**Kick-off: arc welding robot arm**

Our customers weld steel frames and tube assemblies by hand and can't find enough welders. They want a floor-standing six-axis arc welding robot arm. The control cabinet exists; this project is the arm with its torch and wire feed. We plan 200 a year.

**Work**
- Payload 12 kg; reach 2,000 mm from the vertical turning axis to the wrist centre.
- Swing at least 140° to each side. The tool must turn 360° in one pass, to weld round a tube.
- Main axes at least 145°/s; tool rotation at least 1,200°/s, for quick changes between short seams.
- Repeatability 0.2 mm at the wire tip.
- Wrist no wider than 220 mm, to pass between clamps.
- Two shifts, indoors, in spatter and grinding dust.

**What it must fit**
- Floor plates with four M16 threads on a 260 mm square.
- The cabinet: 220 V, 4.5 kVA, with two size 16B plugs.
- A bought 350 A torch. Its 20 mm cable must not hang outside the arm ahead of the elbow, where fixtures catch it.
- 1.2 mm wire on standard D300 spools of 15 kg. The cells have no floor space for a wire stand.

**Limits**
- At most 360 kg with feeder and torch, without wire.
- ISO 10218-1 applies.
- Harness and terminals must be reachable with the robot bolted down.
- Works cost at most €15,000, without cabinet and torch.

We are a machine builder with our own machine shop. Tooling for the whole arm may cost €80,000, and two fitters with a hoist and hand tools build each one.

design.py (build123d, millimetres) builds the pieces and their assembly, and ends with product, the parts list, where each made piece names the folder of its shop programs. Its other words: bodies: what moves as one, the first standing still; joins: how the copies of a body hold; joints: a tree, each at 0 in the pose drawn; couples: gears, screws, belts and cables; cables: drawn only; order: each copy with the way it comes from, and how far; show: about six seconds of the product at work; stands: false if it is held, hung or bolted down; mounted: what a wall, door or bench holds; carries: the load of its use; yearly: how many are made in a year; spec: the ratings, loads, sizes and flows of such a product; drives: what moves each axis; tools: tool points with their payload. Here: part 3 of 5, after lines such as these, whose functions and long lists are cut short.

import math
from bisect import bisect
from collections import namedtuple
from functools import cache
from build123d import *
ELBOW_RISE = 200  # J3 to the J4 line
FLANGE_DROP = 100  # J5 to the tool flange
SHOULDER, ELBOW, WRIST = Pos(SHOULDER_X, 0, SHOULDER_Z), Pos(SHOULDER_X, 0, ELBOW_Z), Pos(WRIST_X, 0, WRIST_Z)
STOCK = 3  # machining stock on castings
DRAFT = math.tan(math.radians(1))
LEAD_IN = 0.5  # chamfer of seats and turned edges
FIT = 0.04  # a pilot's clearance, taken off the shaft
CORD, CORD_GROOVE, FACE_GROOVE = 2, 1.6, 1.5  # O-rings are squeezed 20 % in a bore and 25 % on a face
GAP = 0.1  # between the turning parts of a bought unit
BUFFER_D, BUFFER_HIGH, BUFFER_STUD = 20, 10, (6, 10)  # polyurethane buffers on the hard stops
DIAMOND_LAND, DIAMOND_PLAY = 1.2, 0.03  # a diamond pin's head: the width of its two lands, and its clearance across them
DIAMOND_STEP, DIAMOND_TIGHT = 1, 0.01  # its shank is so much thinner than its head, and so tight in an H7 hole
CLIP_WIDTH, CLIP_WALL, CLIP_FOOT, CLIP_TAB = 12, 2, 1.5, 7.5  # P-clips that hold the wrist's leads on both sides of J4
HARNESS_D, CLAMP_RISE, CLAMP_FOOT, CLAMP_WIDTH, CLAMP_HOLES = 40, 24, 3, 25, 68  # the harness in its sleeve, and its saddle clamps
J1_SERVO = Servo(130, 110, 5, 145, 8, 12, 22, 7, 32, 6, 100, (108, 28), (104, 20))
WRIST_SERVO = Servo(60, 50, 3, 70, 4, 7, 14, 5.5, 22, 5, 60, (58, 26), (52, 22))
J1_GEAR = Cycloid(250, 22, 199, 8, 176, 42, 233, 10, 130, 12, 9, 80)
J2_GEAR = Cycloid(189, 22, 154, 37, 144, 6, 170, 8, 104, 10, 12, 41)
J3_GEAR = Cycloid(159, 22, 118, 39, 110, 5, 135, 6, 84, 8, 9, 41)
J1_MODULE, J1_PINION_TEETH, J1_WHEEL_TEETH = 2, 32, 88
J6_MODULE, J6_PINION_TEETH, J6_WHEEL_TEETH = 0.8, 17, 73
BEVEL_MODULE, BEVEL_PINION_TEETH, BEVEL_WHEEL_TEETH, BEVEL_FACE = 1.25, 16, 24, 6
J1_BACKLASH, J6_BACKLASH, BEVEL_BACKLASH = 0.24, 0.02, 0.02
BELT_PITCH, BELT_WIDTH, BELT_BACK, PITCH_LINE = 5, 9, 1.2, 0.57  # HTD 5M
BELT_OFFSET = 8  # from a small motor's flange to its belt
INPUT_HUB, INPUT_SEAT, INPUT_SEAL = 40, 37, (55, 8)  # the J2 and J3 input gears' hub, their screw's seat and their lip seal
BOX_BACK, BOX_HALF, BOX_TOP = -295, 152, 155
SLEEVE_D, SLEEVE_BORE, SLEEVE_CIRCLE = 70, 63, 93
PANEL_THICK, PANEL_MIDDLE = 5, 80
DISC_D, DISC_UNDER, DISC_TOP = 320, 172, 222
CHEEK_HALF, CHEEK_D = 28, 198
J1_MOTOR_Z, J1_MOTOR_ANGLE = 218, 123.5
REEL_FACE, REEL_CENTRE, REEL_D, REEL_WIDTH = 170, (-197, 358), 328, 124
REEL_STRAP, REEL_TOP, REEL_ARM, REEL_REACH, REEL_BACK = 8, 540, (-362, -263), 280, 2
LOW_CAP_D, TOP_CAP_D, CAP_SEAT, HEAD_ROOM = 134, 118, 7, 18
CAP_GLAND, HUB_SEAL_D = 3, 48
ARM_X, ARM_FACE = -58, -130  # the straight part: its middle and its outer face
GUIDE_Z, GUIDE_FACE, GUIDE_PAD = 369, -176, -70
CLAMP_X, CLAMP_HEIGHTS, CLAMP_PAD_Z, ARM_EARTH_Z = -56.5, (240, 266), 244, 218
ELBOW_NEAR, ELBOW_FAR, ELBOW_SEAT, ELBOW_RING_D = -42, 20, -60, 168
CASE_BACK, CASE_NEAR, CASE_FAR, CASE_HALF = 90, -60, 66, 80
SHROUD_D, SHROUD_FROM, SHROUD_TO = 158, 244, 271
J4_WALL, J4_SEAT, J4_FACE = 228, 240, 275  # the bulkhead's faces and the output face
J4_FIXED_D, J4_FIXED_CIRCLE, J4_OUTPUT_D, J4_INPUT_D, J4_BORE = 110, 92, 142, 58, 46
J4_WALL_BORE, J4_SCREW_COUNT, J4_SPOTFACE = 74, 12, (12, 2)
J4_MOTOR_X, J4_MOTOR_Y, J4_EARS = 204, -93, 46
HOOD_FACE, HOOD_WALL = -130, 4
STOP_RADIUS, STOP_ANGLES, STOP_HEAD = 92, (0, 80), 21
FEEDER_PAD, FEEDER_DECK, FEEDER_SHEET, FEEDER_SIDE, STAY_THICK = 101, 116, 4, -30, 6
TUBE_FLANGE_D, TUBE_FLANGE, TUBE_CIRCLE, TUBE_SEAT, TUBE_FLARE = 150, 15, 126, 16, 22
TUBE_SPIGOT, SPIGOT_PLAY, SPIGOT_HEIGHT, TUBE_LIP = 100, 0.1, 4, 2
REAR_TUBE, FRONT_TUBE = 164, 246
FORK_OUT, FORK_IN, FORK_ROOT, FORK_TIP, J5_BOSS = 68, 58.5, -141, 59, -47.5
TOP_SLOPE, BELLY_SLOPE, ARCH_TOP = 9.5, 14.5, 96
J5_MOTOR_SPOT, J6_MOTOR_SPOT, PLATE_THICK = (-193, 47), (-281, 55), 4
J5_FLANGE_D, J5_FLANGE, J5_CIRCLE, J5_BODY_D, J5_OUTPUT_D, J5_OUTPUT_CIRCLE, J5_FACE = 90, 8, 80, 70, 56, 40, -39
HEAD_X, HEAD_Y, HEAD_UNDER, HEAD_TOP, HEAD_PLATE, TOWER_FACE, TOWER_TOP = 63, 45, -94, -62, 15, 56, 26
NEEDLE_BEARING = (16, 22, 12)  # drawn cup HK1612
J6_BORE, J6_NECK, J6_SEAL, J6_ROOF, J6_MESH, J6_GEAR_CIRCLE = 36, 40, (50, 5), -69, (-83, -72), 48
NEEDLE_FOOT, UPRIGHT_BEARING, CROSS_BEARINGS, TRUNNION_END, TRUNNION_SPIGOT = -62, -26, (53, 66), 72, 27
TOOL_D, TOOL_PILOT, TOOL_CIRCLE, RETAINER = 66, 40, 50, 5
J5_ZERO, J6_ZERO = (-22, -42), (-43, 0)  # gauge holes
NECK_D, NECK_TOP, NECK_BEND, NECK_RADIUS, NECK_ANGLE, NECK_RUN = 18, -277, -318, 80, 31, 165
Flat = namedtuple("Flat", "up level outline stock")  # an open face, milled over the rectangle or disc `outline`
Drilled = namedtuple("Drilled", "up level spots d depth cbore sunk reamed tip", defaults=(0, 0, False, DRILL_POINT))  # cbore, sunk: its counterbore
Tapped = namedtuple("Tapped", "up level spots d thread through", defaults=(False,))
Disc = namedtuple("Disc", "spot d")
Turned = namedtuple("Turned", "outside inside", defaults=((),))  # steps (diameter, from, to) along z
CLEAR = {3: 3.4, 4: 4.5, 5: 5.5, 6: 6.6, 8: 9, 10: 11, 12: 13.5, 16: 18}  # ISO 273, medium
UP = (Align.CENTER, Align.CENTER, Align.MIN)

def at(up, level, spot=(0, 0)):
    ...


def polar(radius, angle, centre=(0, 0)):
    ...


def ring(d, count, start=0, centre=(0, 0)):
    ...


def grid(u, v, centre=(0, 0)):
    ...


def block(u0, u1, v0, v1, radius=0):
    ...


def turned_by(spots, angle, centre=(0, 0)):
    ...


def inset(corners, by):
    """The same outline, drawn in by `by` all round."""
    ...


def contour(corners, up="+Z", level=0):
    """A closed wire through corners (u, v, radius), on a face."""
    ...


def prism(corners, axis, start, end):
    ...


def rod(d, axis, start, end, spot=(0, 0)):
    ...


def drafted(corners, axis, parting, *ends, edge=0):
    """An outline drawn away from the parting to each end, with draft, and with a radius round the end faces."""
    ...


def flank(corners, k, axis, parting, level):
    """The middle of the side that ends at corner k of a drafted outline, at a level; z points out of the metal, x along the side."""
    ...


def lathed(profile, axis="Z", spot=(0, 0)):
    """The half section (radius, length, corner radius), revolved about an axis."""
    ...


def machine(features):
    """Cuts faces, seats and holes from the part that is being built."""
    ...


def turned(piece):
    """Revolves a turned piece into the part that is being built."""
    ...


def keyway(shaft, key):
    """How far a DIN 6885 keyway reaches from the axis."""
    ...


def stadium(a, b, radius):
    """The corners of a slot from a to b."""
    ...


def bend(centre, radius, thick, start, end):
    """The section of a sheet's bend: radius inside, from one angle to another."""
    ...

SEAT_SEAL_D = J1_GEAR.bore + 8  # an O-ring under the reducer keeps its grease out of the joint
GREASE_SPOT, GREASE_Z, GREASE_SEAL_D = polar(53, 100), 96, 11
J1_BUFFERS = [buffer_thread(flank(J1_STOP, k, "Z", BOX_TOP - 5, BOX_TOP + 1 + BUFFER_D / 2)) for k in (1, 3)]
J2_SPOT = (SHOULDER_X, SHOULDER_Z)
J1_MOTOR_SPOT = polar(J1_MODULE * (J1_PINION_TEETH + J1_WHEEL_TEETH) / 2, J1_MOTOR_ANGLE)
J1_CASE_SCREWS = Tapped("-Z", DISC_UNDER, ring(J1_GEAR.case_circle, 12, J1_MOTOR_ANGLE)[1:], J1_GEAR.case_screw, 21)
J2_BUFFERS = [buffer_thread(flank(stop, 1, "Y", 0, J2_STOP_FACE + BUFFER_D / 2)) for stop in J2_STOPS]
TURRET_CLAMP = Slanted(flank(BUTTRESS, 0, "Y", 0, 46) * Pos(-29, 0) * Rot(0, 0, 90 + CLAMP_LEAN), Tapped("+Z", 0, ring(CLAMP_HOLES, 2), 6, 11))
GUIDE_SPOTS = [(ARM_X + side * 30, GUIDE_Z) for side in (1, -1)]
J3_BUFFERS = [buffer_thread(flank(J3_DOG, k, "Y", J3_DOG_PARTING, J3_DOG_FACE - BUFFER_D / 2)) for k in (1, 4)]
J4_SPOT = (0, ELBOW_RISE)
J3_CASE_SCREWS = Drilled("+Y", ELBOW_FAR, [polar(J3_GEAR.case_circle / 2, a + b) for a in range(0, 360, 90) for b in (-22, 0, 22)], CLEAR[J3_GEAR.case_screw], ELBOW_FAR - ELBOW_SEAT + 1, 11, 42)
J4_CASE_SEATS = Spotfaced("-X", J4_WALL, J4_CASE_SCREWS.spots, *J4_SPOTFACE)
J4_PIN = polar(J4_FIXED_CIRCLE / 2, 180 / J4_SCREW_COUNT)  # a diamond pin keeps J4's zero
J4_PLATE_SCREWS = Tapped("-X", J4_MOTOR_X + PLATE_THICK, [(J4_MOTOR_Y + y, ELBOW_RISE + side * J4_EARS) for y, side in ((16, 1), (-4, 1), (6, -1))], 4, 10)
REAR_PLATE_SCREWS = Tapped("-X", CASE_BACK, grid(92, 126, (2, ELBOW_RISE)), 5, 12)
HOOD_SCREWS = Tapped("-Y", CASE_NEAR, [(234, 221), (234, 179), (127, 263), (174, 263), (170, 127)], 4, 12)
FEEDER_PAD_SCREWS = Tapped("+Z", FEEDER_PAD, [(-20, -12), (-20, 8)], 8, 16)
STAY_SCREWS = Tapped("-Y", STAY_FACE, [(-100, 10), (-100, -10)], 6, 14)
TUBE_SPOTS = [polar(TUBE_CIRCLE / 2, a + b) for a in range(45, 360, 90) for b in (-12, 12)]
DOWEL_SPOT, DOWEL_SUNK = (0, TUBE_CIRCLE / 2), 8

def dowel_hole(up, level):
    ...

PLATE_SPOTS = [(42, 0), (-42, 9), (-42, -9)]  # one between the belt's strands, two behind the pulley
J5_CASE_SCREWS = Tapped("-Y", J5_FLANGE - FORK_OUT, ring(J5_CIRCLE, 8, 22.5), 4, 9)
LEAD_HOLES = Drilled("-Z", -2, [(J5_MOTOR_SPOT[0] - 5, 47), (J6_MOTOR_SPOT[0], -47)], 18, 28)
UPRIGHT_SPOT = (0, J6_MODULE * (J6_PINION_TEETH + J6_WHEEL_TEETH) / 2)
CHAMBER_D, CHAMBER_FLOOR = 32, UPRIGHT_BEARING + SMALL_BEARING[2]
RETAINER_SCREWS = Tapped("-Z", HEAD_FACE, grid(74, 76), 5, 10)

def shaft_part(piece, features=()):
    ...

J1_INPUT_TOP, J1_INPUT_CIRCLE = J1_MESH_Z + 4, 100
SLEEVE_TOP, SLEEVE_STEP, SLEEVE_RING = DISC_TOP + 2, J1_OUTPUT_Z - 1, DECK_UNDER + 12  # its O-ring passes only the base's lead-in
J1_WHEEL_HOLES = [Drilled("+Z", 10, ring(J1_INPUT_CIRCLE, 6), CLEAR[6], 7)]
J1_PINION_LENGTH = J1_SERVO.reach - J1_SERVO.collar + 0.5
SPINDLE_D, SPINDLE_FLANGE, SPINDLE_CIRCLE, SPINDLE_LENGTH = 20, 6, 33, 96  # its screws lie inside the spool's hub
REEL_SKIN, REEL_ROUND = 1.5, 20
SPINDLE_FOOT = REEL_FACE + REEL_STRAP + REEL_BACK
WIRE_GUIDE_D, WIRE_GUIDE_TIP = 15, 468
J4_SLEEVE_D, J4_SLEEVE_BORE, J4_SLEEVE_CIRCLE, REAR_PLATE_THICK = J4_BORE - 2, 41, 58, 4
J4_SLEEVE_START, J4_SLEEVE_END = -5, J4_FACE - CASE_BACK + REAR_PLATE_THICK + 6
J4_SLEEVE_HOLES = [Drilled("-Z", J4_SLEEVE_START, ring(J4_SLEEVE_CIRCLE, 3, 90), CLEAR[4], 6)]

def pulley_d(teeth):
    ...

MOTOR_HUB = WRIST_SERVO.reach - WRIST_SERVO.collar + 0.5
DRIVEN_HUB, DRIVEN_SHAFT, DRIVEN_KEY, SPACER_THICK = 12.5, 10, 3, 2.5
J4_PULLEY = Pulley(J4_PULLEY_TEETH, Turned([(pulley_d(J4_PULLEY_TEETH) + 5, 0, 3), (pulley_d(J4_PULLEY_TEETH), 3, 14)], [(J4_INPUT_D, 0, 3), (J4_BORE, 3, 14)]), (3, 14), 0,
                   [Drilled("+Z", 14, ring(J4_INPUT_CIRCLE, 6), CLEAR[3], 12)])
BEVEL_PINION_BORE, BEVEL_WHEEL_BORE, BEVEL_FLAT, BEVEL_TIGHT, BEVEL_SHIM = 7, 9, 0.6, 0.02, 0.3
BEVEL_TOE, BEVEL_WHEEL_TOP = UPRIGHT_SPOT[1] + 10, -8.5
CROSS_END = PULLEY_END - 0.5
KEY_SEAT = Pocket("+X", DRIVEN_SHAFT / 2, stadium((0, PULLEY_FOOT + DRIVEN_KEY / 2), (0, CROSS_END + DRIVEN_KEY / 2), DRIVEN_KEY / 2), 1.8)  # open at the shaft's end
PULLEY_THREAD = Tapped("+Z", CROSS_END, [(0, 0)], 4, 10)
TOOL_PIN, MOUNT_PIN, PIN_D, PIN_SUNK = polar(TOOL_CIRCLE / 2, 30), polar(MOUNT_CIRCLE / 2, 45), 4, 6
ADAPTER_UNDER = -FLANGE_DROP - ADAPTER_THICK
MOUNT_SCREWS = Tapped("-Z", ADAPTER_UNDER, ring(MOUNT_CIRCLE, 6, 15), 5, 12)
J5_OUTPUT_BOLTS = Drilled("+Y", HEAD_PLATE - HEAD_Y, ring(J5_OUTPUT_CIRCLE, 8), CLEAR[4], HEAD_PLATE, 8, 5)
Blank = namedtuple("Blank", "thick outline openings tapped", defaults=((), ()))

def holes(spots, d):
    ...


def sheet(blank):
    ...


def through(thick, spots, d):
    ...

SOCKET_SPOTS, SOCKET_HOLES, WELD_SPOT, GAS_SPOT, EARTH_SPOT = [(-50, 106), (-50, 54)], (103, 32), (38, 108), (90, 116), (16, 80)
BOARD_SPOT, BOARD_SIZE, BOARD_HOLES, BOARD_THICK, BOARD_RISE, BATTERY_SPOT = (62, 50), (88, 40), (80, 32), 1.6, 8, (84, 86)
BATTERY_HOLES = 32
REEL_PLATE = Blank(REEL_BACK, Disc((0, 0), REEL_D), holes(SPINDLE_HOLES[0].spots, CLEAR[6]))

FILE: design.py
def make_reel_plate():
    return sheet(REEL_PLATE)


CLIP_POST, CLIP_POST_HIGH = (42, 26), 30  # carries the clip of the wrist's leads, beside J4's mouth
REAR_PLATE = Blank(REAR_PLATE_THICK, [(CASE_NEAR + 1, -76, 3), (CASE_FAR - 2, -76, 26), (CASE_FAR - 2, 76, 26), (CASE_NEAR + 1, 76, 3)],
                   [Disc((0, 0), J4_SLEEVE_D + 0.4), *holes([(y, z - ELBOW_RISE) for y, z in REAR_PLATE_SCREWS.spots], CLEAR[5])],
                   [through(REAR_PLATE_THICK, J4_SLEEVE_HOLES[0].spots, 4), through(REAR_PLATE_THICK, [CLIP_POST], 5)])


def make_elbow_rear_plate():
    return sheet(REAR_PLATE)


def motor_plate(outline, spots):
    """Slots let the motor slide 2.5 each way to tension its belt."""
    slots = [stadium((u - 2.5, v), (u + 2.5, v), CLEAR[4] / 2) for u, v in spots]
    return Blank(PLATE_THICK, outline, [Disc((0, 0), WRIST_SERVO.pilot + 0.2), *slots], [through(PLATE_THICK, ring(WRIST_SERVO.circle, 4, 45), WRIST_SERVO.screw)])


WRIST_MOTOR_PLATE = motor_plate([(-51, -16, 4), (-30, -30, 3), (30, -30, 3), (51, -14, 4), (51, 14, 4), (30, 30, 3), (-30, 30, 3), (-51, 16, 4)], PLATE_SPOTS)
J4_MOTOR_PLATE = motor_plate([(-30, -30, 3), (-12, -54, 4), (25, -54, 4), (30, -30, 3), (30, 30, 3), (25, 54, 4), (-12, 54, 4), (-30, 30, 3)], [(y - J4_MOTOR_Y, z - ELBOW_RISE) for y, z in J4_PLATE_SCREWS.spots])


def make_wrist_motor_plate():
    return sheet(WRIST_MOTOR_PLATE)


def make_j4_motor_plate():
    return sheet(J4_MOTOR_PLATE)


RETAINER_PLATE = Blank(RETAINER, block(-HEAD_X, HEAD_X, -HEAD_Y - 1, HEAD_Y + 1, 8), [Disc((0, 0), 70), Disc(J6_ZERO, 5), *holes(RETAINER_SCREWS.spots, CLEAR[5])])


def make_j6_retainer():
    return sheet(RETAINER_PLATE)


FEEDER_BEND = FEEDER_DECK - FEEDER_SHEET  # where the bracket's bend begins
FEEDER_APRON = (-212, -78)
FEEDER_SKIRT = [(FEEDER_APRON[0], 91, 4), (-183, 66, 4), (-104, 66, 4), (FEEDER_APRON[1], 104, 4)]
FEEDER_EDGE = FEEDER_SIDE + FEEDER_SHEET
FEEDER_TOP = [(FEEDER_APRON[1], FEEDER_EDGE + 6), (0, FEEDER_EDGE + 6 - 3, 4), (0, 56, 4), (-64, 56, 10), (-76, 126, 24), (-174, 126, 24), (-186, 56, 10), (FEEDER_APRON[0], 56, 4)]
HARNESS_EYE, FITTING_THREAD = Disc((-125, 88), 50.5), 50  # for an M50 conduit fitting
SKIRT_SPOTS = [(-170, 84), (-121, 84), (-146, 74)]
FEEDER_BOLTS = [(x, y) for x in (-190, -125) for y in (-6, 40)]
BUSH_HOLE, BUSH_FLANGE, INSULATION = 9, 3, 4  # the feeder is live: a plate and four bushes keep it and its screws off the bracket


def make_feeder_bracket():
    with BuildPart() as bracket:
        add(prism([(FEEDER_APRON[0], FEEDER_EDGE), (FEEDER_APRON[1], FEEDER_EDGE), *FEEDER_TOP], "Z", FEEDER_DECK, FEEDER_DECK + FEEDER_SHEET))
        extrude(Plane.YZ.offset(FEEDER_APRON[0]) * bend((FEEDER_EDGE, FEEDER_BEND), FEEDER_SHEET, FEEDER_SHEET, 90, 180), FEEDER_APRON[1] - FEEDER_APRON[0], dir=(1, 0, 0))
        add(prism([*FEEDER_SKIRT, (FEEDER_APRON[1], FEEDER_BEND), (FEEDER_APRON[0], FEEDER_BEND)], "Y", FEEDER_SIDE - FEEDER_SHEET, FEEDER_SIDE))
        add([rod(CLEAR[8], "Z", 100, 130, spot) for spot in FEEDER_PAD_SCREWS.spots] + [rod(BUSH_HOLE, "Z", 110, 130, spot) for spot in FEEDER_BOLTS]
            + [rod(CLEAR[6], "Y", -40, -28, spot) for spot in SKIRT_SPOTS] + [prism(HARNESS_EYE, "Z", 110, 130)], mode=Mode.SUBTRACT)
    return bracket.part


INSULATOR_PLATE = Blank(INSULATION, block(-209, -39, -25, 56, 6), holes(FEEDER_BOLTS, CLEAR[6]))


def make_feeder_insulator():
    return sheet(INSULATOR_PLATE)


STAY = Blank(STAY_THICK, [(-183, 96, 4), (-183, 47, 4), (-122, -22, 6), (-90, -22, 4), (-90, 30, 4), (-108, 96, 4)], holes(STAY_SCREWS.spots, CLEAR[6]), [through(STAY_THICK, SKIRT_SPOTS, 6)])


def make_feeder_stay():
    return sheet(STAY)


# ---------------------------------------------------------------- J4 motor cover and cable guide
HOOD_SEAT, HOOD_SWELL = 40, -97  # from the joint face to the screw heads; where the walls begin to curve in
HOOD_RIM = [(85, 274, 16), (85, 174, 70), (52, 130, 8), (116, 84, 8), (150, 107, 10), (216, 107, 14), (257, 158, 24), (257, 274, 26)]
HOOD_TOP = [(96, 246, 12), (96, 172, 70), (66, 133, 7), (116, 98, 7), (148, 119, 10), (206, 119, 12), (226, 160, 20), (226, 246, 14)]
HOOD_CHEEK = [(196, 168, 12), (196, 114, 12), (222, 114, 14), (262, 150, 12), (262, 168, 12)]
HOOD_JOINT = CASE_NEAR - STOCK - 1  # its rim clears the elbow's cast side; its bosses stand on the milled face
HOOD_SUNK = CASE_NEAR - HOOD_SEAT - HOOD_FACE
HOOD_BACK, HOOD_LEAD = 2, Disc((76, 134), 16)  # a plate closes the chin, and the motor's lead passes a grommet in it
HOOD_PLATE = Blank(HOOD_BACK, [*HOOD_RIM[:6], (224, 117, 1), (J4_MOTOR_X - 1, 117, 2), (J4_MOTOR_X - 1, HOOD_RIM[0][1], 2)], [*holes(HOOD_SCREWS.spots[2:], CLEAR[4]), HOOD_LEAD])
HOOD_CUTS = [Flat("+Y", CASE_NEAR, block(-20, 330, 60, 300), STOCK), Flat("+Y", CASE_NEAR - HOOD_BACK, block(-20, J4_MOTOR_X + 3, 60, 300), HOOD_BACK),
             Drilled("+Y", CASE_NEAR, HOOD_SCREWS.spots, CLEAR[4], HOOD_SEAT),
             Drilled("-Y", HOOD_FACE, HOOD_SCREWS.spots, CLEAR[4], HOOD_SUNK + 1, 8, HOOD_SUNK)]


def hood_body(wall):
    """Straight walls with draft, then a crown that curves in to the face."""
    sections = []
    for y, share in [(-50, 0), *((HOOD_SWELL + (HOOD_FACE + wall - HOOD_SWELL) * math.sin(t), 1 - math.cos(t)) for t in (0, 0.35, 0.7, 1, 1.25, math.pi / 2))]:
        corners = [[a + (b - a) * share for a, b in zip(rim, top)] for rim, top in zip(HOOD_RIM, HOOD_TOP)]
        sections.append(contour(inset(corners, wall * (1 - 0.7 * share) + 1.5 * DRAFT * (1 - share) * (HOOD_SWELL + 20 - y) - 0.5), "+Y", y))
    return Solid.make_loft(sections[:2], ruled=True) + Solid.make_loft(sections[1:])


def hood_cheek(wall):
    """The swell under its front screws, which runs back to the rim."""
    return drafted(inset(HOOD_CHEEK, wall), "Y", -50, HOOD_FACE + 7 + wall, edge=9 - wall)


@cache
def hood_outside():
    return hood_body(0) + hood_cheek(0)


@cache
def hood_casting():
    """A notch clears the J4 shroud; there its rim is bedded in sealant."""
    rim = CASE_NEAR + STOCK
    with BuildPart() as hood:
        add(hood_outside())
        add(hood_body(HOOD_WALL) + hood_cheek(HOOD_WALL) - [drafted(stadium((x, z), (x, z + 20), 7) if z > 250 else Disc((x, z), 16), "Y", HOOD_FACE - 1, rim + 1) for x, z in HOOD_SCREWS.spots], mode=Mode.SUBTRACT)
        add([prism(block(0, 300, 0, 300), "Y", rim, 0), lathed([(0, SHROUD_FROM - 2.5), (SHROUD_D / 2 + 1, SHROUD_FROM - 1), (SHROUD_D / 2 + 1, 300), (0, 300)], "X", J4_SPOT)], mode=Mode.SUBTRACT)
        add([drafted(block(J4_MOTOR_X + 2, 300, *ends), "Y", rim + 1, HOOD_JOINT) for ends in ((90, ELBOW_RISE - 32), (ELBOW_RISE + 32, 300))], mode=Mode.SUBTRACT)
    return hood.part


def make_j4_motor_cover():
    with BuildPart() as hood:
        add(hood_casting())
        machine(HOOD_CUTS)
    return hood.part


def make_j4_cover_plate():
    return sheet(HOOD_PLATE)


GUIDE_INSERT = (6, 8)  # hole for an M5 heat-set insert


def make_cable_guide():
    """A bridge over the arm's outer face, for a user's hoses."""
    foot = ARM_FACE
    outside = [(-57, foot, 1), (-57, foot - 24, 14), (-30, GUIDE_FACE, 26), (30, GUIDE_FACE, 26), (57, foot - 24, 14), (57, foot, 1)]
    passage = [(-22, foot + 1), (-22, foot - 11, 2), (-50, foot - 11, 3), (-50, foot - 22, 9), (-27, GUIDE_FACE + 5, 21), (27, GUIDE_FACE + 5, 21), (50, foot - 22, 9), (50, foot - 11, 3), (22, foot - 11, 2), (22, foot + 1)]
    side = [(foot + 1, -52), (foot - 22, -52, 36), (GUIDE_FACE + 4, -35, 10), (GUIDE_FACE - 4, -35), (GUIDE_FACE - 4, 35), (GUIDE_FACE + 4, 35, 10), (foot - 22, 52, 36), (foot + 1, 52)]
    with BuildPart() as guide:
        add(prism(outside, "Z", -60, 60))
        add(prism(passage, "Z", -60, 60), mode=Mode.SUBTRACT)
        add(prism(side, "X", -60, 60), mode=Mode.INTERSECT)
        add([rod(GUIDE_INSERT[0], "Y", foot - 12, foot + 1, (x - ARM_X, 0)) for x, _ in GUIDE_SPOTS], mode=Mode.SUBTRACT)
    return guide.part


# ---------------------------------------------------------------- bought parts
# The reducers have the case diameters of their classes; their spigots and bolt circles are typical ones, to be matched to the supplier's drawing
def tube(outside, inside, start, end):
    return lathed([(inside / 2, start), (outside / 2, start), (outside / 2, end), (inside / 2, end)])


def solid_of(*shapes, less=(), features=()):
    with BuildPart() as part:
        add(list(shapes))
        if less:
            add(list(less), mode=Mode.SUBTRACT)
        machine(features)
    return part.part


HEADS = {"ISO4762": {3: (5.5, 3, 2.5), 4: (7, 4, 3), 5: (8.5, 5, 4), 6: (10, 6, 5), 8: (13, 8, 6), 10: (16, 10, 8), 12: (18, 12, 10), 14: (STOP_HEAD, 14, 12)},
         "ISO7380": {3: (5.7, 1.65, 2), 4: (7.6, 2.2, 2.5), 5: (9.5, 2.75, 3), 6: (10.5, 3.3, 4), 8: (14, 4.4, 5), 10: (17.5, 5.5, 6)}}  # head diameter, height, key


@cache
def screw(standard, d, length):
    across, high, key = HEADS[standard][d] if standard in HEADS else (d, 0, d / 2)
    tip = min(0.12 * d, 0.6)
    crown = {"ISO4762": [(across / 2, 0), (across / 2, 0.9 * high), (across / 2 - 0.1 * high, high)], "ISO4026": [],
             "ISO7380": [(across / 2, 0), (across / 2, 0.15 * high), (0.45 * across, 0.4 * high), (0.7 * key, high)]}[standard]
    with BuildPart() as part:
        add(lathed([(0, -length), (d / 2 - tip, -length), (d / 2, tip - length), (d / 2, 0), *crown, (0, high)]))
        with BuildSketch(Plane.XY.offset(high)):
            RegularPolygon(key / 2, 6, major_radius=False)
        extrude(amount=-0.55 * (high or d), mode=Mode.SUBTRACT)
    return part.part


@cache
def ring_part(outside, inside, thick):
    """A washer, a lip seal or the ring of a bearing."""
    return shaft_part(Turned([(outside, 0, thick)], [(inside, 0, thick)]))


def bearing_rings(bore, outside, width, race):
    return ring_part(race, bore, width), ring_part(outside, race + GAP, width)


def needle_bearing():
    """The caged needles, and the cup whose lips keep them."""
    (bore, outside, width), lip = NEEDLE_BEARING, 1
    race = outside - 2 * lip
    return solid_of(tube(race, bore, lip + GAP, width - lip - GAP)), solid_of(ring_part(outside, bore + 1.5, width), less=[rod(race + GAP, "Z", lip, width - lip)])


# bore and cord; the sleeve's and the seat's rings close the J1 reducer's bore, and the hubs' rings the J2 and J3 outputs
O_RINGS = {f"{name} O-ring": (seat - 2 * CORD, CORD) for name, seat in (("J1", J1_GEAR.spigot), ("J2", J2_GEAR.spigot), ("J3", J3_GEAR.spigot), ("J1 motor", J1_SERVO.pilot), ("Hub", HUB_SEAL_D),
                                                                      ("Shoulder cap", LOW_CAP_D), ("Elbow cap", TOP_CAP_D), ("J1 sleeve", J1_GEAR.bore), ("J1 seat", SEAT_SEAL_D), ("J1 inlet", GREASE_SEAL_D))}


def o_ring(name):
    bore, cord = O_RINGS[f"{name} O-ring"]
    return solid_of(Solid.make_torus((bore + cord) / 2, cord / 2))


def keyed_shaft(d, key, start, end):
    """A shaft with its key set in; the key stands 0.2 short of the hub's keyway."""
    return rod(d - 0.02, "Z", start, end) + prism(block(0, keyway(d, key) - 0.2, 0.01 - key / 2, key / 2 - 0.01), "Z", start + 1.5, end - 1.5)


def servo_end_screw(s):
    return Tapped("+Z", s.reach, [(0, 0)], 6 if s.shaft > 20 else 4, 14)


SOCKET_ASIDE, SOCKET_HIGH = 10, 12  # of a socket on the encoder's back


def servo_socket(s, rear=False):
    """Where the lead arrives: at the socket on the encoder's side, or at the angled plug on its back."""
    front, (d, length) = -s.stator - s.brake[1], s.encoder
    return Vector(-SOCKET_ASIDE - 0.31 * length, 0, front - length - 7) if rear else Vector(-d / 2 - s.frame / 13, 0, front - 0.42 * length)


@cache
def servo_stator(s):
    """Along z from the flange's face; grooves in its corners clear the screws."""
    half, corner = s.frame / 2, s.circle / 2 * math.sqrt(0.5) - s.screw * 0.95
    cut = s.frame * 0.06
    grooved = [c for a in range(0, 360, 90) for c in turned_by([(half, corner, 1), (corner, corner, s.screw * 0.6), (corner, half, 1)], a)]
    with BuildPart() as stator:
        add(prism(block(-half, half, -half, half, 1.5 * cut), "Z", -s.flange, 0))
        add(prism(grooved, "Z", -s.stator, -s.flange))
        Cylinder((s.pilot - FIT) / 2, s.pilot_height, align=UP)
        add([rod(0.55 * s.frame, "Z", 10 - s.stator, -s.flange - 4), rod(s.shaft + 3 + GAP, "Z", -s.stator, s.reach)], mode=Mode.SUBTRACT)
        add([rod(CLEAR[s.screw], "Z", -s.flange - 1, 1, spot) for spot in ring(s.circle, 4, 45)], mode=Mode.SUBTRACT)
    return stator.part


@cache
def servo_rotor(s):
    tail = s.stator + s.brake[1]
    return solid_of(keyed_shaft(s.shaft, s.key, s.collar, s.reach), rod(s.shaft + 3, "Z", -tail, s.collar), rod(0.55 * s.frame - 1.5, "Z", 11 - s.stator, -s.flange - 5),
                    rod(s.shaft / 2, "Z", -tail - s.encoder[1] / 2, -tail), features=[servo_end_screw(s)])


@cache
def servo_brake(s):
    (d, length), back = s.brake, -s.stator - s.brake[1]
    return solid_of(lathed([((s.shaft + 3 + GAP) / 2, back), (d / 2, back, length / 8), (d / 2, -s.stator), ((s.shaft + 3 + GAP) / 2, -s.stator)]))


@cache
def servo_encoder(s, rear=False):
    """With the keyed socket for the motor's one cable: power, brake and encoder cores. In the wrist it is on the back, just under the other belt's cover."""
    (d, length), front, socket = s.encoder, -s.stator - s.brake[1], servo_socket(s)
    back = front - length
    boss = rod(length * 0.62, "Z", back - SOCKET_HIGH, back + 1, (-SOCKET_ASIDE, 0)) if rear else rod(length * 0.62, "X", socket.X, 0, (0, socket.Z))
    return solid_of(lathed([(0, back), (d / 2, back, length / 6), (d / 2, front), (0, front)]), boss, less=[rod(s.shaft / 2 + 2 * GAP, "Z", front - length / 2 - 1, front), rod(s.shaft + 5, "Z", front - 0.5, front)])


@cache
def cycloid_case(g, holes):
    """Along z from the mounting face toward the output; the rib inside is the pin ring."""
    pilot, groove = (g.spigot - FIT) / 2, -min(g.depth / 2, 6)
    inner, waist = min(g.output, g.spigot - 14) / 2 + GAP, g.output * 0.36 + GAP
    section = [(inner, -g.depth), (pilot - LEAD_IN, -g.depth), (pilot, LEAD_IN - g.depth), (pilot, groove - 1.4), (g.spigot / 2 - CORD_GROOVE, groove - 1.4), (g.spigot / 2 - CORD_GROOVE, groove + 1.4),
               (pilot, groove + 1.4), (pilot, 0), (g.flange / 2, 0, 0.8), (g.flange / 2, g.thick, 0.8), (inner, g.thick), (inner, 8), (waist, 8), (waist, 0), (inner, 0)]
    return solid_of(lathed(section), features=[holes._replace(spots=list(holes.spots))])


def cycloid_threads(g):
    return Tapped("+Z", g.thick + g.proud, ring(g.output_circle, g.output_count), g.output_screw, 2 * g.output_screw + 3)


@cache
def cycloid_output(g):
    face, pilot = g.thick + g.proud, (g.output - FIT) / 2
    inner, waist, bore = min(g.output - FIT, g.spigot - 14) / 2, g.output * 0.36, g.bore / 2
    step = [(inner, g.thick + 0.5), (pilot, g.thick + 0.5)] * (inner < pilot)
    hollow = [(bore, face), (bore, 30 + GAP), (bore + 4, 30 + GAP), (bore + 4, 25 - GAP), (bore, 25 - GAP)] if g is J1_GEAR else [(12, face), (12, 20 - g.depth), (bore, 20 - g.depth)]
    way = [rod(6, "Z", -g.depth, face, (GREASE_SPOT[0], -GREASE_SPOT[1]))] * (g is J1_GEAR)  # grease passes between its cranks
    return solid_of(lathed([(bore, -g.depth), (inner, -g.depth), (inner, -GAP), (waist, -GAP), (waist, 8 + GAP), (inner, 8 + GAP), *step,
                            (pilot, face - LEAD_IN), (pilot - LEAD_IN, face), *hollow]), less=way, features=[cycloid_threads(g)])


J1_CASE_HOLES = Drilled("+Z", J1_GEAR.thick, tuple((x, -y) for x, y in J1_CASE_SCREWS.spots), CLEAR[J1_GEAR.case_screw], J1_GEAR.thick + 1)
J2_CASE_HOLES = Tapped("-Z", 0, tuple(ring(J2_GEAR.case_circle, 12)), J2_GEAR.case_screw, 17)
J3_CASE_HOLES = Tapped("-Z", 0, tuple(J3_CASE_SCREWS.spots), J3_GEAR.case_screw, 14)
J1_INPUT_THREADS = Tapped("+Z", J1_INPUT_TOP, J1_WHEEL_HOLES[0].spots, 6, 7.5, True)


def make_j1_reducer_input():
    low = J1_INPUT_TOP - 7.5
    return solid_of(tube(J1_GEAR.bore - 2 * GAP, 73, DISC_UNDER - 30, low), tube(J1_GEAR.bore + 8 - 2 * GAP, 73, DISC_UNDER - 30, DISC_UNDER - 25), tube(116 - FIT, 73, low, J1_INPUT_TOP),
                    features=[J1_INPUT_THREADS])


def input_gear(floor, servo):
    """Keyed to the motor's shaft; along z from the motor's flange. floor: the seat's floor, from that flange."""
    return solid_of(rod(INPUT_HUB, "Z", servo.collar, floor + 20), rod(24 - 2 * GAP, "Z", floor + 20, floor + 38),
                    less=[rod(servo.shaft, "Z", 0, servo.reach + 0.5), rod(CLEAR[6], "Z", 0, INPUT_SEAT), rod(11, "Z", INPUT_SEAT, floor + 38),
                          prism(block(0, keyway(servo.shaft, servo.key), -servo.key / 2, servo.key / 2), "Z", 0, servo.reach + 0.5)])


J4_FIXED_THREADS = Tapped("-Z", J4_SEAT, ring(J4_FIXED_CIRCLE, J4_SCREW_COUNT), 5, 12)
J4_OUTPUT_HOLES = Drilled("-Z", J4_FACE - 22, TUBE_SPOTS, CLEAR[8], 23, 14, 8.5)
J4_INPUT_END = J4_MOTOR_X + BELT_OFFSET + BELT_WIDTH + 1
J4_INPUT_THREADS = Tapped("-Z", J4_INPUT_END, J4_PULLEY.holes[0].spots, 3, 7)


def make_j4_circular_spline():
    return solid_of(tube(J4_FIXED_D - FIT, J4_INPUT_D + 12 + 2 * GAP, J4_SEAT, J4_FACE - 9), features=[J4_FIXED_THREADS, dowel_hole("-Z", J4_SEAT)._replace(spots=[J4_PIN])])


def make_j4_flexspline():
    inner = J4_FIXED_D / 2 + GAP
    return solid_of(lathed([(inner, J4_FACE - 22), (J4_OUTPUT_D / 2 - FIT / 2, J4_FACE - 22), (J4_OUTPUT_D / 2 - FIT / 2, J4_FACE), (J4_INPUT_D / 2 + GAP, J4_FACE),
                            (J4_INPUT_D / 2 + GAP, J4_FACE - 9 + GAP), (inner, J4_FACE - 9 + GAP)]), features=[J4_OUTPUT_HOLES])


def make_j4_wave_generator():
    return solid_of(tube(J4_INPUT_D - FIT, J4_BORE, J4_INPUT_END, J4_FACE - 1), tube(J4_INPUT_D + 12, J4_BORE, J4_SEAT + 2, J4_FACE - 10), features=[J4_INPUT_THREADS])


# The J5 unit lies along z from the wrist's middle plane, outward.
J5_OUTPUT_THREADS = Tapped("-Z", -J5_FACE, J5_OUTPUT_BOLTS.spots, 4, 9)


def make_j5_circular_spline():
    return solid_of(tube(J5_BODY_D - FIT, J5_OUTPUT_D + 2 * GAP, 1 - J5_BOSS, FORK_OUT - J5_FLANGE), tube(J5_FLANGE_D, 13 + 2 * GAP, FORK_OUT - J5_FLANGE, FORK_OUT),
                    less=[rod(CLEAR[4], "Z", 50, 70, spot) for spot in J5_CASE_SCREWS.spots])


def make_j5_flexspline():
    return solid_of(rod(J5_OUTPUT_D - FIT, "Z", -J5_FACE, FORK_OUT - J5_FLANGE - GAP), less=[rod(30 + 2 * GAP, "Z", 52, 62)], features=[J5_OUTPUT_THREADS])


def make_j5_wave_generator():
    return solid_of(rod(30, "Z", 52.5, FORK_OUT - J5_FLANGE - 0.5), rod(13, "Z", 55, TRUNNION_END), rod(DRIVEN_SHAFT - 0.02, "Z", TRUNNION_END, CROSS_END), features=[KEY_SEAT, PULLEY_THREAD])


def bevel_gear(teeth, mate, bore, toe, back, hub):
    """Straight bevel gear; its apex is the origin, and it lies toward +z from `toe` to `back`."""
    m, cone = BEVEL_MODULE, math.atan2(teeth, mate)
    length = m * math.hypot(teeth, mate) / 2
    shrink, virtual, angle = 1 - BEVEL_FACE / length, m * teeth / 2 / math.cos(cone), math.radians(20)

    def heel(rise):
        return length * math.sin(cone) + rise * math.cos(cone), length * math.cos(cone) - rise * math.sin(cone)

    def flank(rise):
        roll = math.acos(min(virtual * math.cos(angle) / (virtual + rise), 1))
        return ((m * math.pi - BEVEL_BACKLASH) / 4 / virtual + math.tan(angle) - angle - math.tan(roll) + roll) / math.cos(cone)
    rises = [m * k for k in (-1.6, -0.5, 0, 0.5, 0.95)]
    sides = [(rise, flank(rise)) for rise in rises] + [(rise, -flank(rise)) for rise in rises[::-1]]
    outline = [Vector(heel(rise)[0], heel(rise)[0] * math.tan(turn), heel(rise)[1]) for rise, turn in sides]
    tooth = Solid.make_loft([Wire.make_polygon([p * k for p in outline]) for k in (1, shrink)], ruled=True)
    root, under = heel(-1.3 * m), heel(-1.9 * m)
    with BuildPart() as gear:
        add(lathed([(0, toe), (root[0] * shrink - 0.6, toe), (root[0] * shrink, root[1] * shrink), root, (under[0] + 0.1, under[1] + 0.2), (hub / 2, under[1] + 0.3), (hub / 2, back), (0, back)]))
        add([Rot(0, 0, 360 * k / teeth) * tooth for k in range(teeth)])
        add(rod(bore, "Z", 0, back + 1) & prism(block(-9, bore / 2 - BEVEL_FLAT, -9, 9), "Z", 0, back + 1), mode=Mode.SUBTRACT)
    return gear.part

def make_bevel_pinion():
    return bevel_gear(BEVEL_PINION_TEETH, BEVEL_WHEEL_TEETH, BEVEL_PINION_BORE, BEVEL_TOE - UPRIGHT_SPOT[1], CROSS_BEARINGS[0] - BEVEL_SHIM - UPRIGHT_SPOT[1], 12.5)


def make_bevel_wheel():
    return bevel_gear(BEVEL_WHEEL_TEETH, BEVEL_PINION_TEETH, BEVEL_WHEEL_BORE, -BEVEL_WHEEL_TOP, -CHAMBER_FLOOR, 14)


def belt(span, small, large):
    """A toothed belt, from the motor's pulley at the origin to the other on +x; only its back is drawn"""
    def loop(extra):
        r0, r1 = pulley_d(small) / 2 + extra, pulley_d(large) / 2 + extra
        turn = 90 + math.degrees(math.asin((r1 - r0) / span))
        a, b, c, d = polar(r0, turn), polar(r0, -turn), polar(r1, -turn, (span, 0)), polar(r1, turn, (span, 0))
        return Wire([Edge.make_three_point_arc(a, (-r0, 0), b), Edge.make_line(b, c), Edge.make_three_point_arc(c, (span + r1, 0), d), Edge.make_line(d, a)])
    with BuildPart() as band:
        extrude(Face(loop(BELT_BACK), [loop(0.01)]), BELT_WIDTH, dir=(0, 0, 1))
    return band.part


def make_socket():
    """Bulkhead housing of size 16B with its insert; its locking lever is left off"""
    return solid_of(prism(block(-56.5, 56.5, -21.5, 21.5, 4), "Z", 0, 4), prism(block(-46.5, 46.5, -21.5, 21.5, 4), "Z", 4, 28), prism(block(-39, 39, -16, 16, 2), "Z", -22, 0),
                    less=[prism(block(-42, 42, -17, 17, 2), "Z", 12, 30), *(rod(CLEAR[4], "Z", -1, 5, spot) for spot in grid(*SOCKET_HOLES))])


def make_welding_socket():
    return solid_of(prism(stadium((0, -16), (0, 16), 15), "Z", 0, 4), rod(28, "Z", 4, 22), rod(23.5, "Z", -26, 0), less=[rod(13, "Z", 0, 23), *(rod(CLEAR[4], "Z", -1, 5, spot) for spot in ring(40, 2, 90))])


def make_bulkhead_fitting():
    """M10 push-in coupling, for the gas hose and the wire conduit."""
    with BuildPart() as fitting:
        with BuildSketch():
            RegularPolygon(9.5, 6, major_radius=False)
        extrude(amount=5)
        add([rod(13, "Z", 5, 13), rod(10, "Z", -24, 0)])
        Hole(2.5)
    return fitting.part


CELL, CELL_FLOOR, HOLDER_MOUTH, HOLDER_THREAD = (14.5, 50.5), -45, 11, 18  # IEC 60086 size AA


def make_battery_holder():
    """Through the connector plate; the cell is changed from outside."""
    return solid_of(prism(stadium((-9, 0), (9, 0), 12), "Z", 0, 2), rod(20, "Z", CELL_FLOOR - 3, 0), rod(23, "Z", 2, HOLDER_MOUTH),
                    less=[rod(CELL[0] + 0.4, "Z", CELL_FLOOR, HOLDER_MOUTH), rod(HOLDER_THREAD, "Z", 3, HOLDER_MOUTH), *(rod(CLEAR[3], "Z", -1, 3, spot) for spot in ring(BATTERY_HOLES, 2))])


def make_battery_cap():
    return solid_of(rod(HOLDER_THREAD, "Z", CELL_FLOOR + CELL[1], HOLDER_MOUTH), rod(23, "Z", HOLDER_MOUTH, HOLDER_MOUTH + 6), less=[prism(block(-12, 12, -1, 1), "Z", HOLDER_MOUTH + 4, HOLDER_MOUTH + 7)])


def make_cell():
    top = CELL_FLOOR + CELL[1]
    return solid_of(rod(CELL[0], "Z", CELL_FLOOR, top - 1), rod(5.5, "Z", top - 1, top))


def make_cable_bush():
    top, foot = HEAD_TOP - 1, 3.2 - FLANGE_DROP
    return solid_of(lathed([(17.5, foot), (J6_BORE / 2 + 0.02, foot), (J6_BORE / 2 + 0.02, top), (J6_NECK / 2 - 0.3, top), (J6_NECK / 2 - 0.3, top + 2), (17.5, top + 2, 1.5)]))


def make_sleeve_bush():
    """Keeps the harness off the J1 sleeve's rim."""
    inner, tight, foot = SLEEVE_BORE / 2 - 1.5, SLEEVE_BORE / 2 + 0.05, SLEEVE_TOP - 15
    return solid_of(lathed([(inner, foot), (tight, foot), (tight, SLEEVE_TOP), (SLEEVE_D / 2, SLEEVE_TOP), (SLEEVE_D / 2, SLEEVE_TOP + 4), (inner, SLEEVE_TOP + 4, 3.5)]))


J4_LINER_BORE, J4_LINER_RIM = J4_SLEEVE_BORE - 2, 3


def make_j4_cable_bush():
    """One from each end, they line the whole J4 sleeve and round both its rims."""
    inner, tight, foot = J4_LINER_BORE / 2, J4_SLEEVE_BORE / 2 + 0.05, (J4_SLEEVE_START - J4_SLEEVE_END) / 2 + GAP
    return solid_of(lathed([(inner, foot), (tight, foot), (tight, 0), (J4_SLEEVE_D / 2, 0), (J4_SLEEVE_D / 2, J4_LINER_RIM), (inner, J4_LINER_RIM, 2.3)]))


def clip_eye(d):
    """Where a P-clip holds its leads, from its screw's hole."""
    return -CLIP_TAB - d / 2, CLIP_WALL + d / 2


def p_clip(d):
    """Rubber-lined; the leads run along y."""
    eye, half = clip_eye(d), CLIP_WIDTH / 2
    return solid_of(rod(d + 2 * CLIP_WALL, "Y", -half, half, eye), prism([(eye[0], -half), (half, -half, 4), (half, half, 4), (eye[0], half)], "Z", 0, CLIP_FOOT),
                    less=[rod(d, "Y", -half, half, eye), rod(CLEAR[5], "Z", 0, d)])


def saddle(foot, features):
    """Rubber-lined; it grips the harness, which runs along y, and takes its weight and pull off the plugs."""
    toe = CLAMP_HOLES / 2 + 9
    side = [(toe, 0), (toe, foot), (CLAMP_RISE, foot, 2), (CLAMP_RISE, 2 * CLAMP_RISE, CLAMP_RISE)]
    return solid_of(prism([*side, *((-x, *rest) for x, *rest in side[::-1])], "Y", -CLAMP_WIDTH / 2, CLAMP_WIDTH / 2),
                    less=[rod(HARNESS_D, "Y", -CLAMP_WIDTH, CLAMP_WIDTH, (0, CLAMP_RISE))], features=features)


BASE_CLAMP_THREADS = through(8, ring(CLAMP_HOLES, 2), 6)


def make_harness_clamp():
    return saddle(CLAMP_FOOT, [Drilled("+Z", CLAMP_FOOT, ring(CLAMP_HOLES, 2), CLEAR[6], CLAMP_FOOT + 1)])


def make_base_clamp():
    return saddle(BASE_CLAMP_THREADS.level, [BASE_CLAMP_THREADS])


FITTING_BODY, FITTING_END, FITTING_NUT = 30, 14, 7


def hexagon(across, start, end):
    return prism(ring(across / math.cos(math.pi / 6), 6), "Z", start, end)


def make_conduit_fitting():
    """Grips the harness under the feeder's bracket."""
    return solid_of(hexagon(58, -8, 0), rod(54, "Z", -FITTING_BODY, -8), rod(FITTING_THREAD, "Z", 0, FITTING_END), less=[rod(HARNESS_D, "Z", -FITTING_BODY, FITTING_END)])


def make_conduit_nut():
    return solid_of(hexagon(58, 0, FITTING_NUT), less=[rod(FITTING_THREAD, "Z", 0, FITTING_NUT)])


def make_lead_grommet():
    return solid_of(tube(LEAD_HOLES.d + 1.4, 7, 0, 5))


def make_j4_lead_grommet():
    return solid_of(tube(HOOD_LEAD.d + 0.4, 7, 0, HOOD_BACK), tube(20, 7, -1.5, 0), tube(20, 7, HOOD_BACK, HOOD_BACK + 1.5))


def make_buffer():
    d, length = BUFFER_STUD
    return solid_of(lathed([(0, -length), (d / 2, -length), (d / 2, 0), (BUFFER_D / 2, 0), (BUFFER_D / 2, BUFFER_HIGH, 2), (0, BUFFER_HIGH)]))


def make_feeder_bush():
    return solid_of(tube(BUSH_HOLE - 0.2, 6.3, 0.3 - FEEDER_SHEET, 0), tube(16, 6.3, 0, BUSH_FLANGE))


def make_clip_post():
    return solid_of(hexagon(8, 0, CLIP_POST_HIGH), rod(5, "Z", -8, 0), less=[rod(5, "Z", CLIP_POST_HIGH - 10, CLIP_POST_HIGH)])


def make_standoff():
    with BuildPart() as standoff:
        with BuildSketch():
            RegularPolygon(2.75, 6, major_radius=False)
        extrude(amount=BOARD_RISE)
        add(rod(3, "Z", -PANEL_THICK, 0))
        add(rod(3, "Z", BOARD_RISE - 6, BOARD_RISE), mode=Mode.SUBTRACT)
    return standoff.part


SPOOL_FOOT, SPOOL_WIDTH, SPOOL_PIN, HUB_THREAD, HUB_NUT = 7, 103, (44.5, 0), 48, 10
SPOOL_END, BRAKE_END, BRAKE_COLLARS = SPOOL_FOOT + SPOOL_WIDTH, REEL_WIDTH - REEL_SKIN, (18, 104)
BRAKE_THREAD = Tapped("+Z", BRAKE_END, [(0, 0)], 10, 16)


def make_wire_spool():
    flange = [(25.25, 0), (150, 0), (150, 5), (142, 5)]
    return solid_of(lathed([*flange, *((r, SPOOL_WIDTH - z) for r, z in flange[::-1])]), less=[rod(10, "Z", 0, 15, SPOOL_PIN)])


def make_reel_brake():
    """The hub's axle, screwed onto the spindle; its outer collar sets the spring of its friction discs to 0.9 N m."""
    (low, high), foot = BRAKE_COLLARS, SPINDLE_FLANGE + 8
    return solid_of(lathed([(0, SPINDLE_LENGTH - 16), (5, SPINDLE_LENGTH - 16), (5, SPINDLE_LENGTH), (SPINDLE_D / 2, SPINDLE_LENGTH), (SPINDLE_D / 2, foot), (20, foot), (20, low), (16, low),
                            (16, high), (20, high), (20, BRAKE_END), (0, BRAKE_END)]), features=[BRAKE_THREAD])


def make_reel_hub():
    (low, high), end = BRAKE_COLLARS, SPOOL_END + HUB_NUT
    return solid_of(lathed([(22.5, 2), (55, 2), (55, SPOOL_FOOT), (25, SPOOL_FOOT), (25, SPOOL_END - 1), (HUB_THREAD / 2, SPOOL_END - 1), (HUB_THREAD / 2, end), (20.5, end), (20.5, high - GAP),
                            (16 + GAP, high - GAP), (16 + GAP, low + GAP), (22.5, low + GAP)]), rod(9, "Z", SPOOL_FOOT, SPOOL_FOOT + 12, SPOOL_PIN))


def make_reel_nut():
    return solid_of(tube(72, HUB_THREAD, SPOOL_END, SPOOL_END + HUB_NUT), less=[rod(8, "Z", SPOOL_END, SPOOL_END + HUB_NUT, spot) for spot in ring(76, 8)])


def make_wire_guide():
    """Hangs from the coupling on the spool's tangent. Its ceramic trumpet takes the live wire from the whole width of the pack, and keeps it off the cover."""
    top = REEL_TOP - REEL_STRAP
    return solid_of(lathed([(1.5, top - 16), (5, top - 16), (5, top), (WIRE_GUIDE_D / 2, top), (WIRE_GUIDE_D / 2, WIRE_GUIDE_TIP), (6.5, WIRE_GUIDE_TIP), (1.5, WIRE_GUIDE_TIP + 7, 14)]))


FEEDER_FLOOR, FEEDER_LINE, FEEDER_KNOBS = FEEDER_DECK + FEEDER_SHEET, ELBOW_RISE, (-173, -30)  # the wire runs on the J4 axis
FEEDER_NOSE = 24  # the end of the torch's connector
FEEDER_FOOT = FEEDER_FLOOR + INSULATION
FEEDER_THREADS = Tapped("-Z", FEEDER_FOOT, FEEDER_BOLTS, 6, 13)
STEM_FOOT, KNOB_FOOT, STEM_TOP = FEEDER_LINE + 3, 233, 250
STEM_THREADS = Tapped("+Z", 211, [(x, 0) for x in FEEDER_KNOBS], 8, 9)


def make_feeder_body():
    """Four-roll drive under its lid, with the flat motor behind and the torch connector in front."""
    lid = [(-186, 214, 6), (-186, 150, 10), (-160, 133, 24), (-124, 142, 8), (-92, 129, 24), (-56, 146, 10), (-56, 211, 4), (-78, 211, 10), (-102, 218, 30), (-128, 211, 6)]
    with BuildPart() as feeder:
        add(prism(block(-206, -42, -22, 54, 4), "Z", FEEDER_FOOT, FEEDER_FOOT + 18))
        add(prism(lid, "Y", -52, -10))
        add(prism([(-224, -40, 22), (-60, -46), (-60, 30), (-224, 30, 8)], "Z", 150, 211))
        add(prism([(-70, 133, 3), (-14, 133, 3), (-14, 212, 6), (-44, 222, 20), (-70, 214, 3)], "Y", -24, 30))
        add(prism(block(-206, -60, -12, 40), "Z", FEEDER_FLOOR + 10, 160))
        add(lathed([(0, 28), (54, 28, 6), (54, 58, 8), (0, 58)], "Y", (-246, 208)))
        add(prism([(-16, 164), (12, 172, 4), (12, FEEDER_LINE - 4, 2), (-16, FEEDER_LINE - 4)], "Y", -16, 16))  # the block that clamps the connector
        add(prism(block(-40, -10, 214, 222, 2), "Y", -9, 9))  # the front pressure arm's tail
        add([rod(24, "X", -16, FEEDER_NOSE, (0, FEEDER_LINE)), rod(16, "X", -246, -220, (0, FEEDER_LINE)), rod(24, "Y", -34, -20, (-40, 160))])
        add([rod(7, "Y", -54, -50, spot) for spot in ((-174, 200), (-174, 190), (-123, 149))])  # the lid's screws and catch
        machine([FEEDER_THREADS])
        add([rod(8, "Z", STEM_FOOT - 1, KNOB_FOOT, spot) for spot in STEM_THREADS.spots], mode=Mode.SUBTRACT)
    return feeder.part


def make_pressure_stem():
    return solid_of(rod(8, "Z", STEM_FOOT, STEM_TOP), rod(17, "Z", KNOB_FOOT - 10, KNOB_FOOT))


def make_pressure_knob():
    return solid_of(lathed([(0, KNOB_FOOT), (12, KNOB_FOOT), (12, 270, 2), (0, 270)]), less=[rod(8, "Z", KNOB_FOOT, STEM_TOP + 6), *(rod(3, "Z", 236, 271, spot) for spot in ring(25, 10))])


MOUNT_UNDER, BOOT_UNDER, MOUNT_SEAT, NECK_THREAD = -165, -220, ADAPTER_UNDER - 22, 24
STEM_END, NECK_STEM, NECK_FLAT = BOOT_UNDER + 28, 12, 4.5  # the neck's stem is keyed in the mount, and its socket is the union nut


def keyed_stem(play=0):
    return rod(NECK_STEM - play, "Z", BOOT_UNDER + 18, STEM_END) & prism(block(-9, NECK_FLAT - play / 2, -9, 9), "Z", BOOT_UNDER, 0)


def make_torch_mount():
    """Holds the collision switch; flutes lead to its six screws, and six small screws hold its lower band."""
    return solid_of(rod(90, "Z", MOUNT_UNDER, ADAPTER_UNDER), rod(64 - FIT, "Z", ADAPTER_UNDER, ADAPTER_UNDER + 2.5), rod(40, "Z", BOOT_UNDER, MOUNT_UNDER),
                    less=[rod(30, "Z", STEM_END, ADAPTER_UNDER + 3), rod(NECK_THREAD, "Z", BOOT_UNDER, BOOT_UNDER + 20), keyed_stem(), *(rod(CLEAR[5], "Z", MOUNT_UNDER, 0, spot) for spot in MOUNT_SCREWS.spots),
                          *(prism(stadium(spot, (spot[0] * 1.3, spot[1] * 1.3), 4.8), "Z", MOUNT_UNDER, MOUNT_SEAT) for spot in MOUNT_SCREWS.spots),
                          rod(PIN_D, "Z", ADAPTER_UNDER - PIN_SUNK - 0.5, ADAPTER_UNDER, MOUNT_PIN), tube(91, 88.5, MOUNT_UNDER + 10, MOUNT_UNDER + 11),
                          *(Rot(0, 0, angle) * rod(5, "X", 42, 46, (0, MOUNT_UNDER + 5)) for angle in range(45, 405, 60))])


def make_torch_boot():
    grip = 19  # stretched over the mount's stem
    return solid_of(lathed([(grip, MOUNT_UNDER), (43, MOUNT_UNDER), (43, -182, 3), (29, -197, 2), (29, -214, 3), (22, BOOT_UNDER + 1), (grip, BOOT_UNDER + 1), (grip, -200), (26, -194), (39, -180), (39, -169), (grip, -169)]))


def make_neck_socket():
    return solid_of(lathed([(6, BOOT_UNDER + 16), (NECK_THREAD / 2, BOOT_UNDER + 16), (NECK_THREAD / 2, BOOT_UNDER), (21, BOOT_UNDER), (21, -244), (16, NECK_TOP, 1), (NECK_D / 2, NECK_TOP), (NECK_D / 2, -240), (6, -240)]),
                    less=[Rot(0, 0, angle) * rod(5, "X", 18, 22, (0, -226)) for angle in range(0, 360, 90)])


NECK_ELBOW = polar(NECK_RADIUS, -NECK_ANGLE, (-NECK_RADIUS, NECK_BEND))
NOZZLE = Plane((NECK_ELBOW[0], 0, NECK_ELBOW[1]), x_dir=(0, 1, 0), z_dir=(-math.sin(math.radians(NECK_ANGLE)), 0, -math.cos(math.radians(NECK_ANGLE)))).location
INSULATOR, GAS_HOLES, NOZZLE_END = (60, 80), 112.5, NECK_RUN


def make_torch_neck():
    with BuildPart() as neck:
        add([tube(NECK_D, 6, NECK_BEND, -240), tube(NECK_STEM - FIT, 6, -240, BOOT_UNDER + 18), keyed_stem(FIT) - rod(6, "Z", BOOT_UNDER, 0)])
        add(Solid.revolve(Face(contour(Disc((0, 0), NECK_D), "+Z", NECK_BEND), [contour(Disc((0, 0), 6), "+Z", NECK_BEND)]), NECK_ANGLE, Axis((-NECK_RADIUS, 0, NECK_BEND), (0, 1, 0))))
        add(NOZZLE * lathed([(3, 0), (NECK_D / 2, 0), (NECK_D / 2, 46), (10.5, 48), (10.5, INSULATOR[0]), (7, INSULATOR[0]), (7, 125), (3, 125)]))
        add([NOZZLE * rod(3, axis, -8, 8, (0, GAS_HOLES)) for axis in "XY"], mode=Mode.SUBTRACT)  # gas diffuser
    return neck.part


def make_nozzle_insulator():
    return solid_of(tube(20, 14, *INSULATOR))


def make_gas_nozzle():
    return solid_of(lathed([(7, INSULATOR[1]), (9.5, INSULATOR[1]), (9.5, NOZZLE_END - 34), (6, NOZZLE_END), (5, NOZZLE_END), (8, NOZZLE_END - 34), (8, 110), (7, 110)]))


def make_contact_tip():
    return solid_of(lathed([(0.6, 115), (3, 115), (3, 125), (4, 125), (4, 150), (2.5, NOZZLE_END + 1), (0.6, NOZZLE_END + 1)]))


@cache
def make_dowel(d=5, length=2 * DOWEL_SUNK):
    return solid_of(lathed([(0, 0), (d / 2 - 0.5, 0), (d / 2, 0.5), (d / 2, length - 0.5), (d / 2 - 0.5, length), (0, length)]))


def make_diamond_pin(d, sunk):
    """Its round shank is pressed in up to the shoulder at z = 0. Its head bears only on two lands, toward y, and gives along x."""
    half = d / 2
    flanks = [(half - DIAMOND_LAND / 2, 0), (DIAMOND_LAND / 2, half), (-DIAMOND_LAND / 2, half)]
    with BuildPart() as pin:
        turned(Turned([(d - DIAMOND_PLAY, 0, sunk)]))
        add(prism([*flanks, *((-x, -y) for x, y in flanks)], "Z", 0, sunk), mode=Mode.INTERSECT)
        turned(Turned([(d - DIAMOND_STEP + DIAMOND_TIGHT, -sunk, 0)]))
    return pin.part


def make_key():
    seat = KEY_SEAT.level - KEY_SEAT.depth
    return solid_of(prism(KEY_SEAT.outline, "X", seat, seat + DRIVEN_KEY), less=[rod(2 * DRIVEN_SHAFT, "Z", CROSS_END, CROSS_END + 5)])


def make_end_cover():
    return solid_of(rod(CHAMBER_D, "Z", 0, 7), less=[rod(CHAMBER_D - 4, "Z", 1.5, 8)])


# ---------------------------------------------------------------- where the drives lie
def mesh_turn(heading, wheel, pinion):
    """How far a pinion that lies toward `heading` from its wheel is turned, so that their teeth mesh."""
    return (heading + 180 - (-heading * wheel / 360 % 1 + 0.5) * 360 / pinion) % (360 / pinion)


def spin(angle):
    return Rot(0, 0, angle)


WORLD = Pos()
J1_REDUCER, J2_REDUCER, J3_REDUCER = at("-Z", DISC_UNDER), at("-Y", -CHEEK_HALF, J2_SPOT), ELBOW * at("-Y", ELBOW_SEAT)
J4_LINE, J5_LINE = ELBOW * at("+X", 0, J4_SPOT), WRIST * at("-Y", 0)
J1_MOTOR, J2_MOTOR, J3_MOTOR = at("-Z", J1_MOTOR_Z, J1_MOTOR_SPOT), at("-Y", CHEEK_HALF, J2_SPOT), ELBOW * at("-Y", ELBOW_FAR)
J4_MOTOR = ELBOW * at("+X", J4_MOTOR_X, (J4_MOTOR_Y, ELBOW_RISE))
J5_MOTOR = WRIST * at("-Y", -FORK_OUT, J5_MOTOR_SPOT) * spin(-TOP_SLOPE)
J6_MOTOR = WRIST * at("+Y", FORK_OUT, J6_MOTOR_SPOT)
J4_BODY, J5_BODY, J6_BODY = J4_MOTOR * spin(90), J5_MOTOR * spin(90), J6_MOTOR * spin(-90)  # sockets down
SMALL_MOTORS = (J4_MOTOR, J5_MOTOR, J6_MOTOR)
J1_TURN = mesh_turn(J1_MOTOR_ANGLE, J1_WHEEL_TEETH, J1_PINION_TEETH)
J1_PINION_PLACE = Pos(*J1_MOTOR_SPOT, J1_MOTOR_Z - J1_SERVO.collar - J1_PINION_LENGTH) * spin(J1_TURN)
J6_TURN = mesh_turn(90, J6_WHEEL_TEETH, J6_PINION_TEETH)
UPRIGHT = WRIST * Pos(*UPRIGHT_SPOT) * spin(J6_TURN)
CROSS = WRIST * at("+Y", 0) * spin(90 + ((J6_TURN - 90) * BEVEL_WHEEL_TEETH / 360 % 1 - 0.5) * 360 / BEVEL_PINION_TEETH)
HUB_END = WRIST_SERVO.collar + MOTOR_HUB
REAR_TUBE_PLACE = J4_LINE * Pos(0, 0, J4_FACE - TUBE_LIP)
FRONT_TUBE_PLACE = REAR_TUBE_PLACE * Pos(0, 0, REAR_TUBE)
PANEL_FACE, SLEEVE_FOOT = BOX_BACK - PANEL_THICK, CASE_BACK - REAR_PLATE_THICK
REEL = at("+Y", SPINDLE_FOOT, REEL_CENTRE)
REEL_LID = at("-Y", SPINDLE_FOOT + REEL_WIDTH, REEL_CENTRE)
GUIDE = SHOULDER * Pos(ARM_X, 0, GUIDE_Z)
CLAMPS = [TURRET_CLAMP.place, *(SHOULDER * at("+Y", GUIDE_PAD, (CLAMP_X, z)) for z in CLAMP_HEIGHTS)]
BUFFERS = [*(hole.place for hole in J1_BUFFERS + J2_BUFFERS), *(SHOULDER * hole.place for hole in J3_BUFFERS)]
BUSHES = [ELBOW * at("-Z", FEEDER_DECK, spot) for spot in FEEDER_BOLTS]
FLANGE_WASHERS = [place * at("-Z", length - TUBE_SEAT, spot) for place, length in ((FRONT_TUBE_PLACE, FRONT_TUBE), (REAR_TUBE_PLACE, REAR_TUBE)) for spot in TUBE_SPOTS]
WASHER, M5_WASHER = 1.6, 1  # ISO 7089: M6 and M8; M5
J4_WASHERS = [ELBOW * at("-X", J4_WALL + J4_CASE_SEATS.depth, spot) for spot in J4_CASE_SEATS.spots]
CLIP_POST_PLACE = ELBOW * at("-X", SLEEVE_FOOT, (CLIP_POST[0], ELBOW_RISE + CLIP_POST[1]))
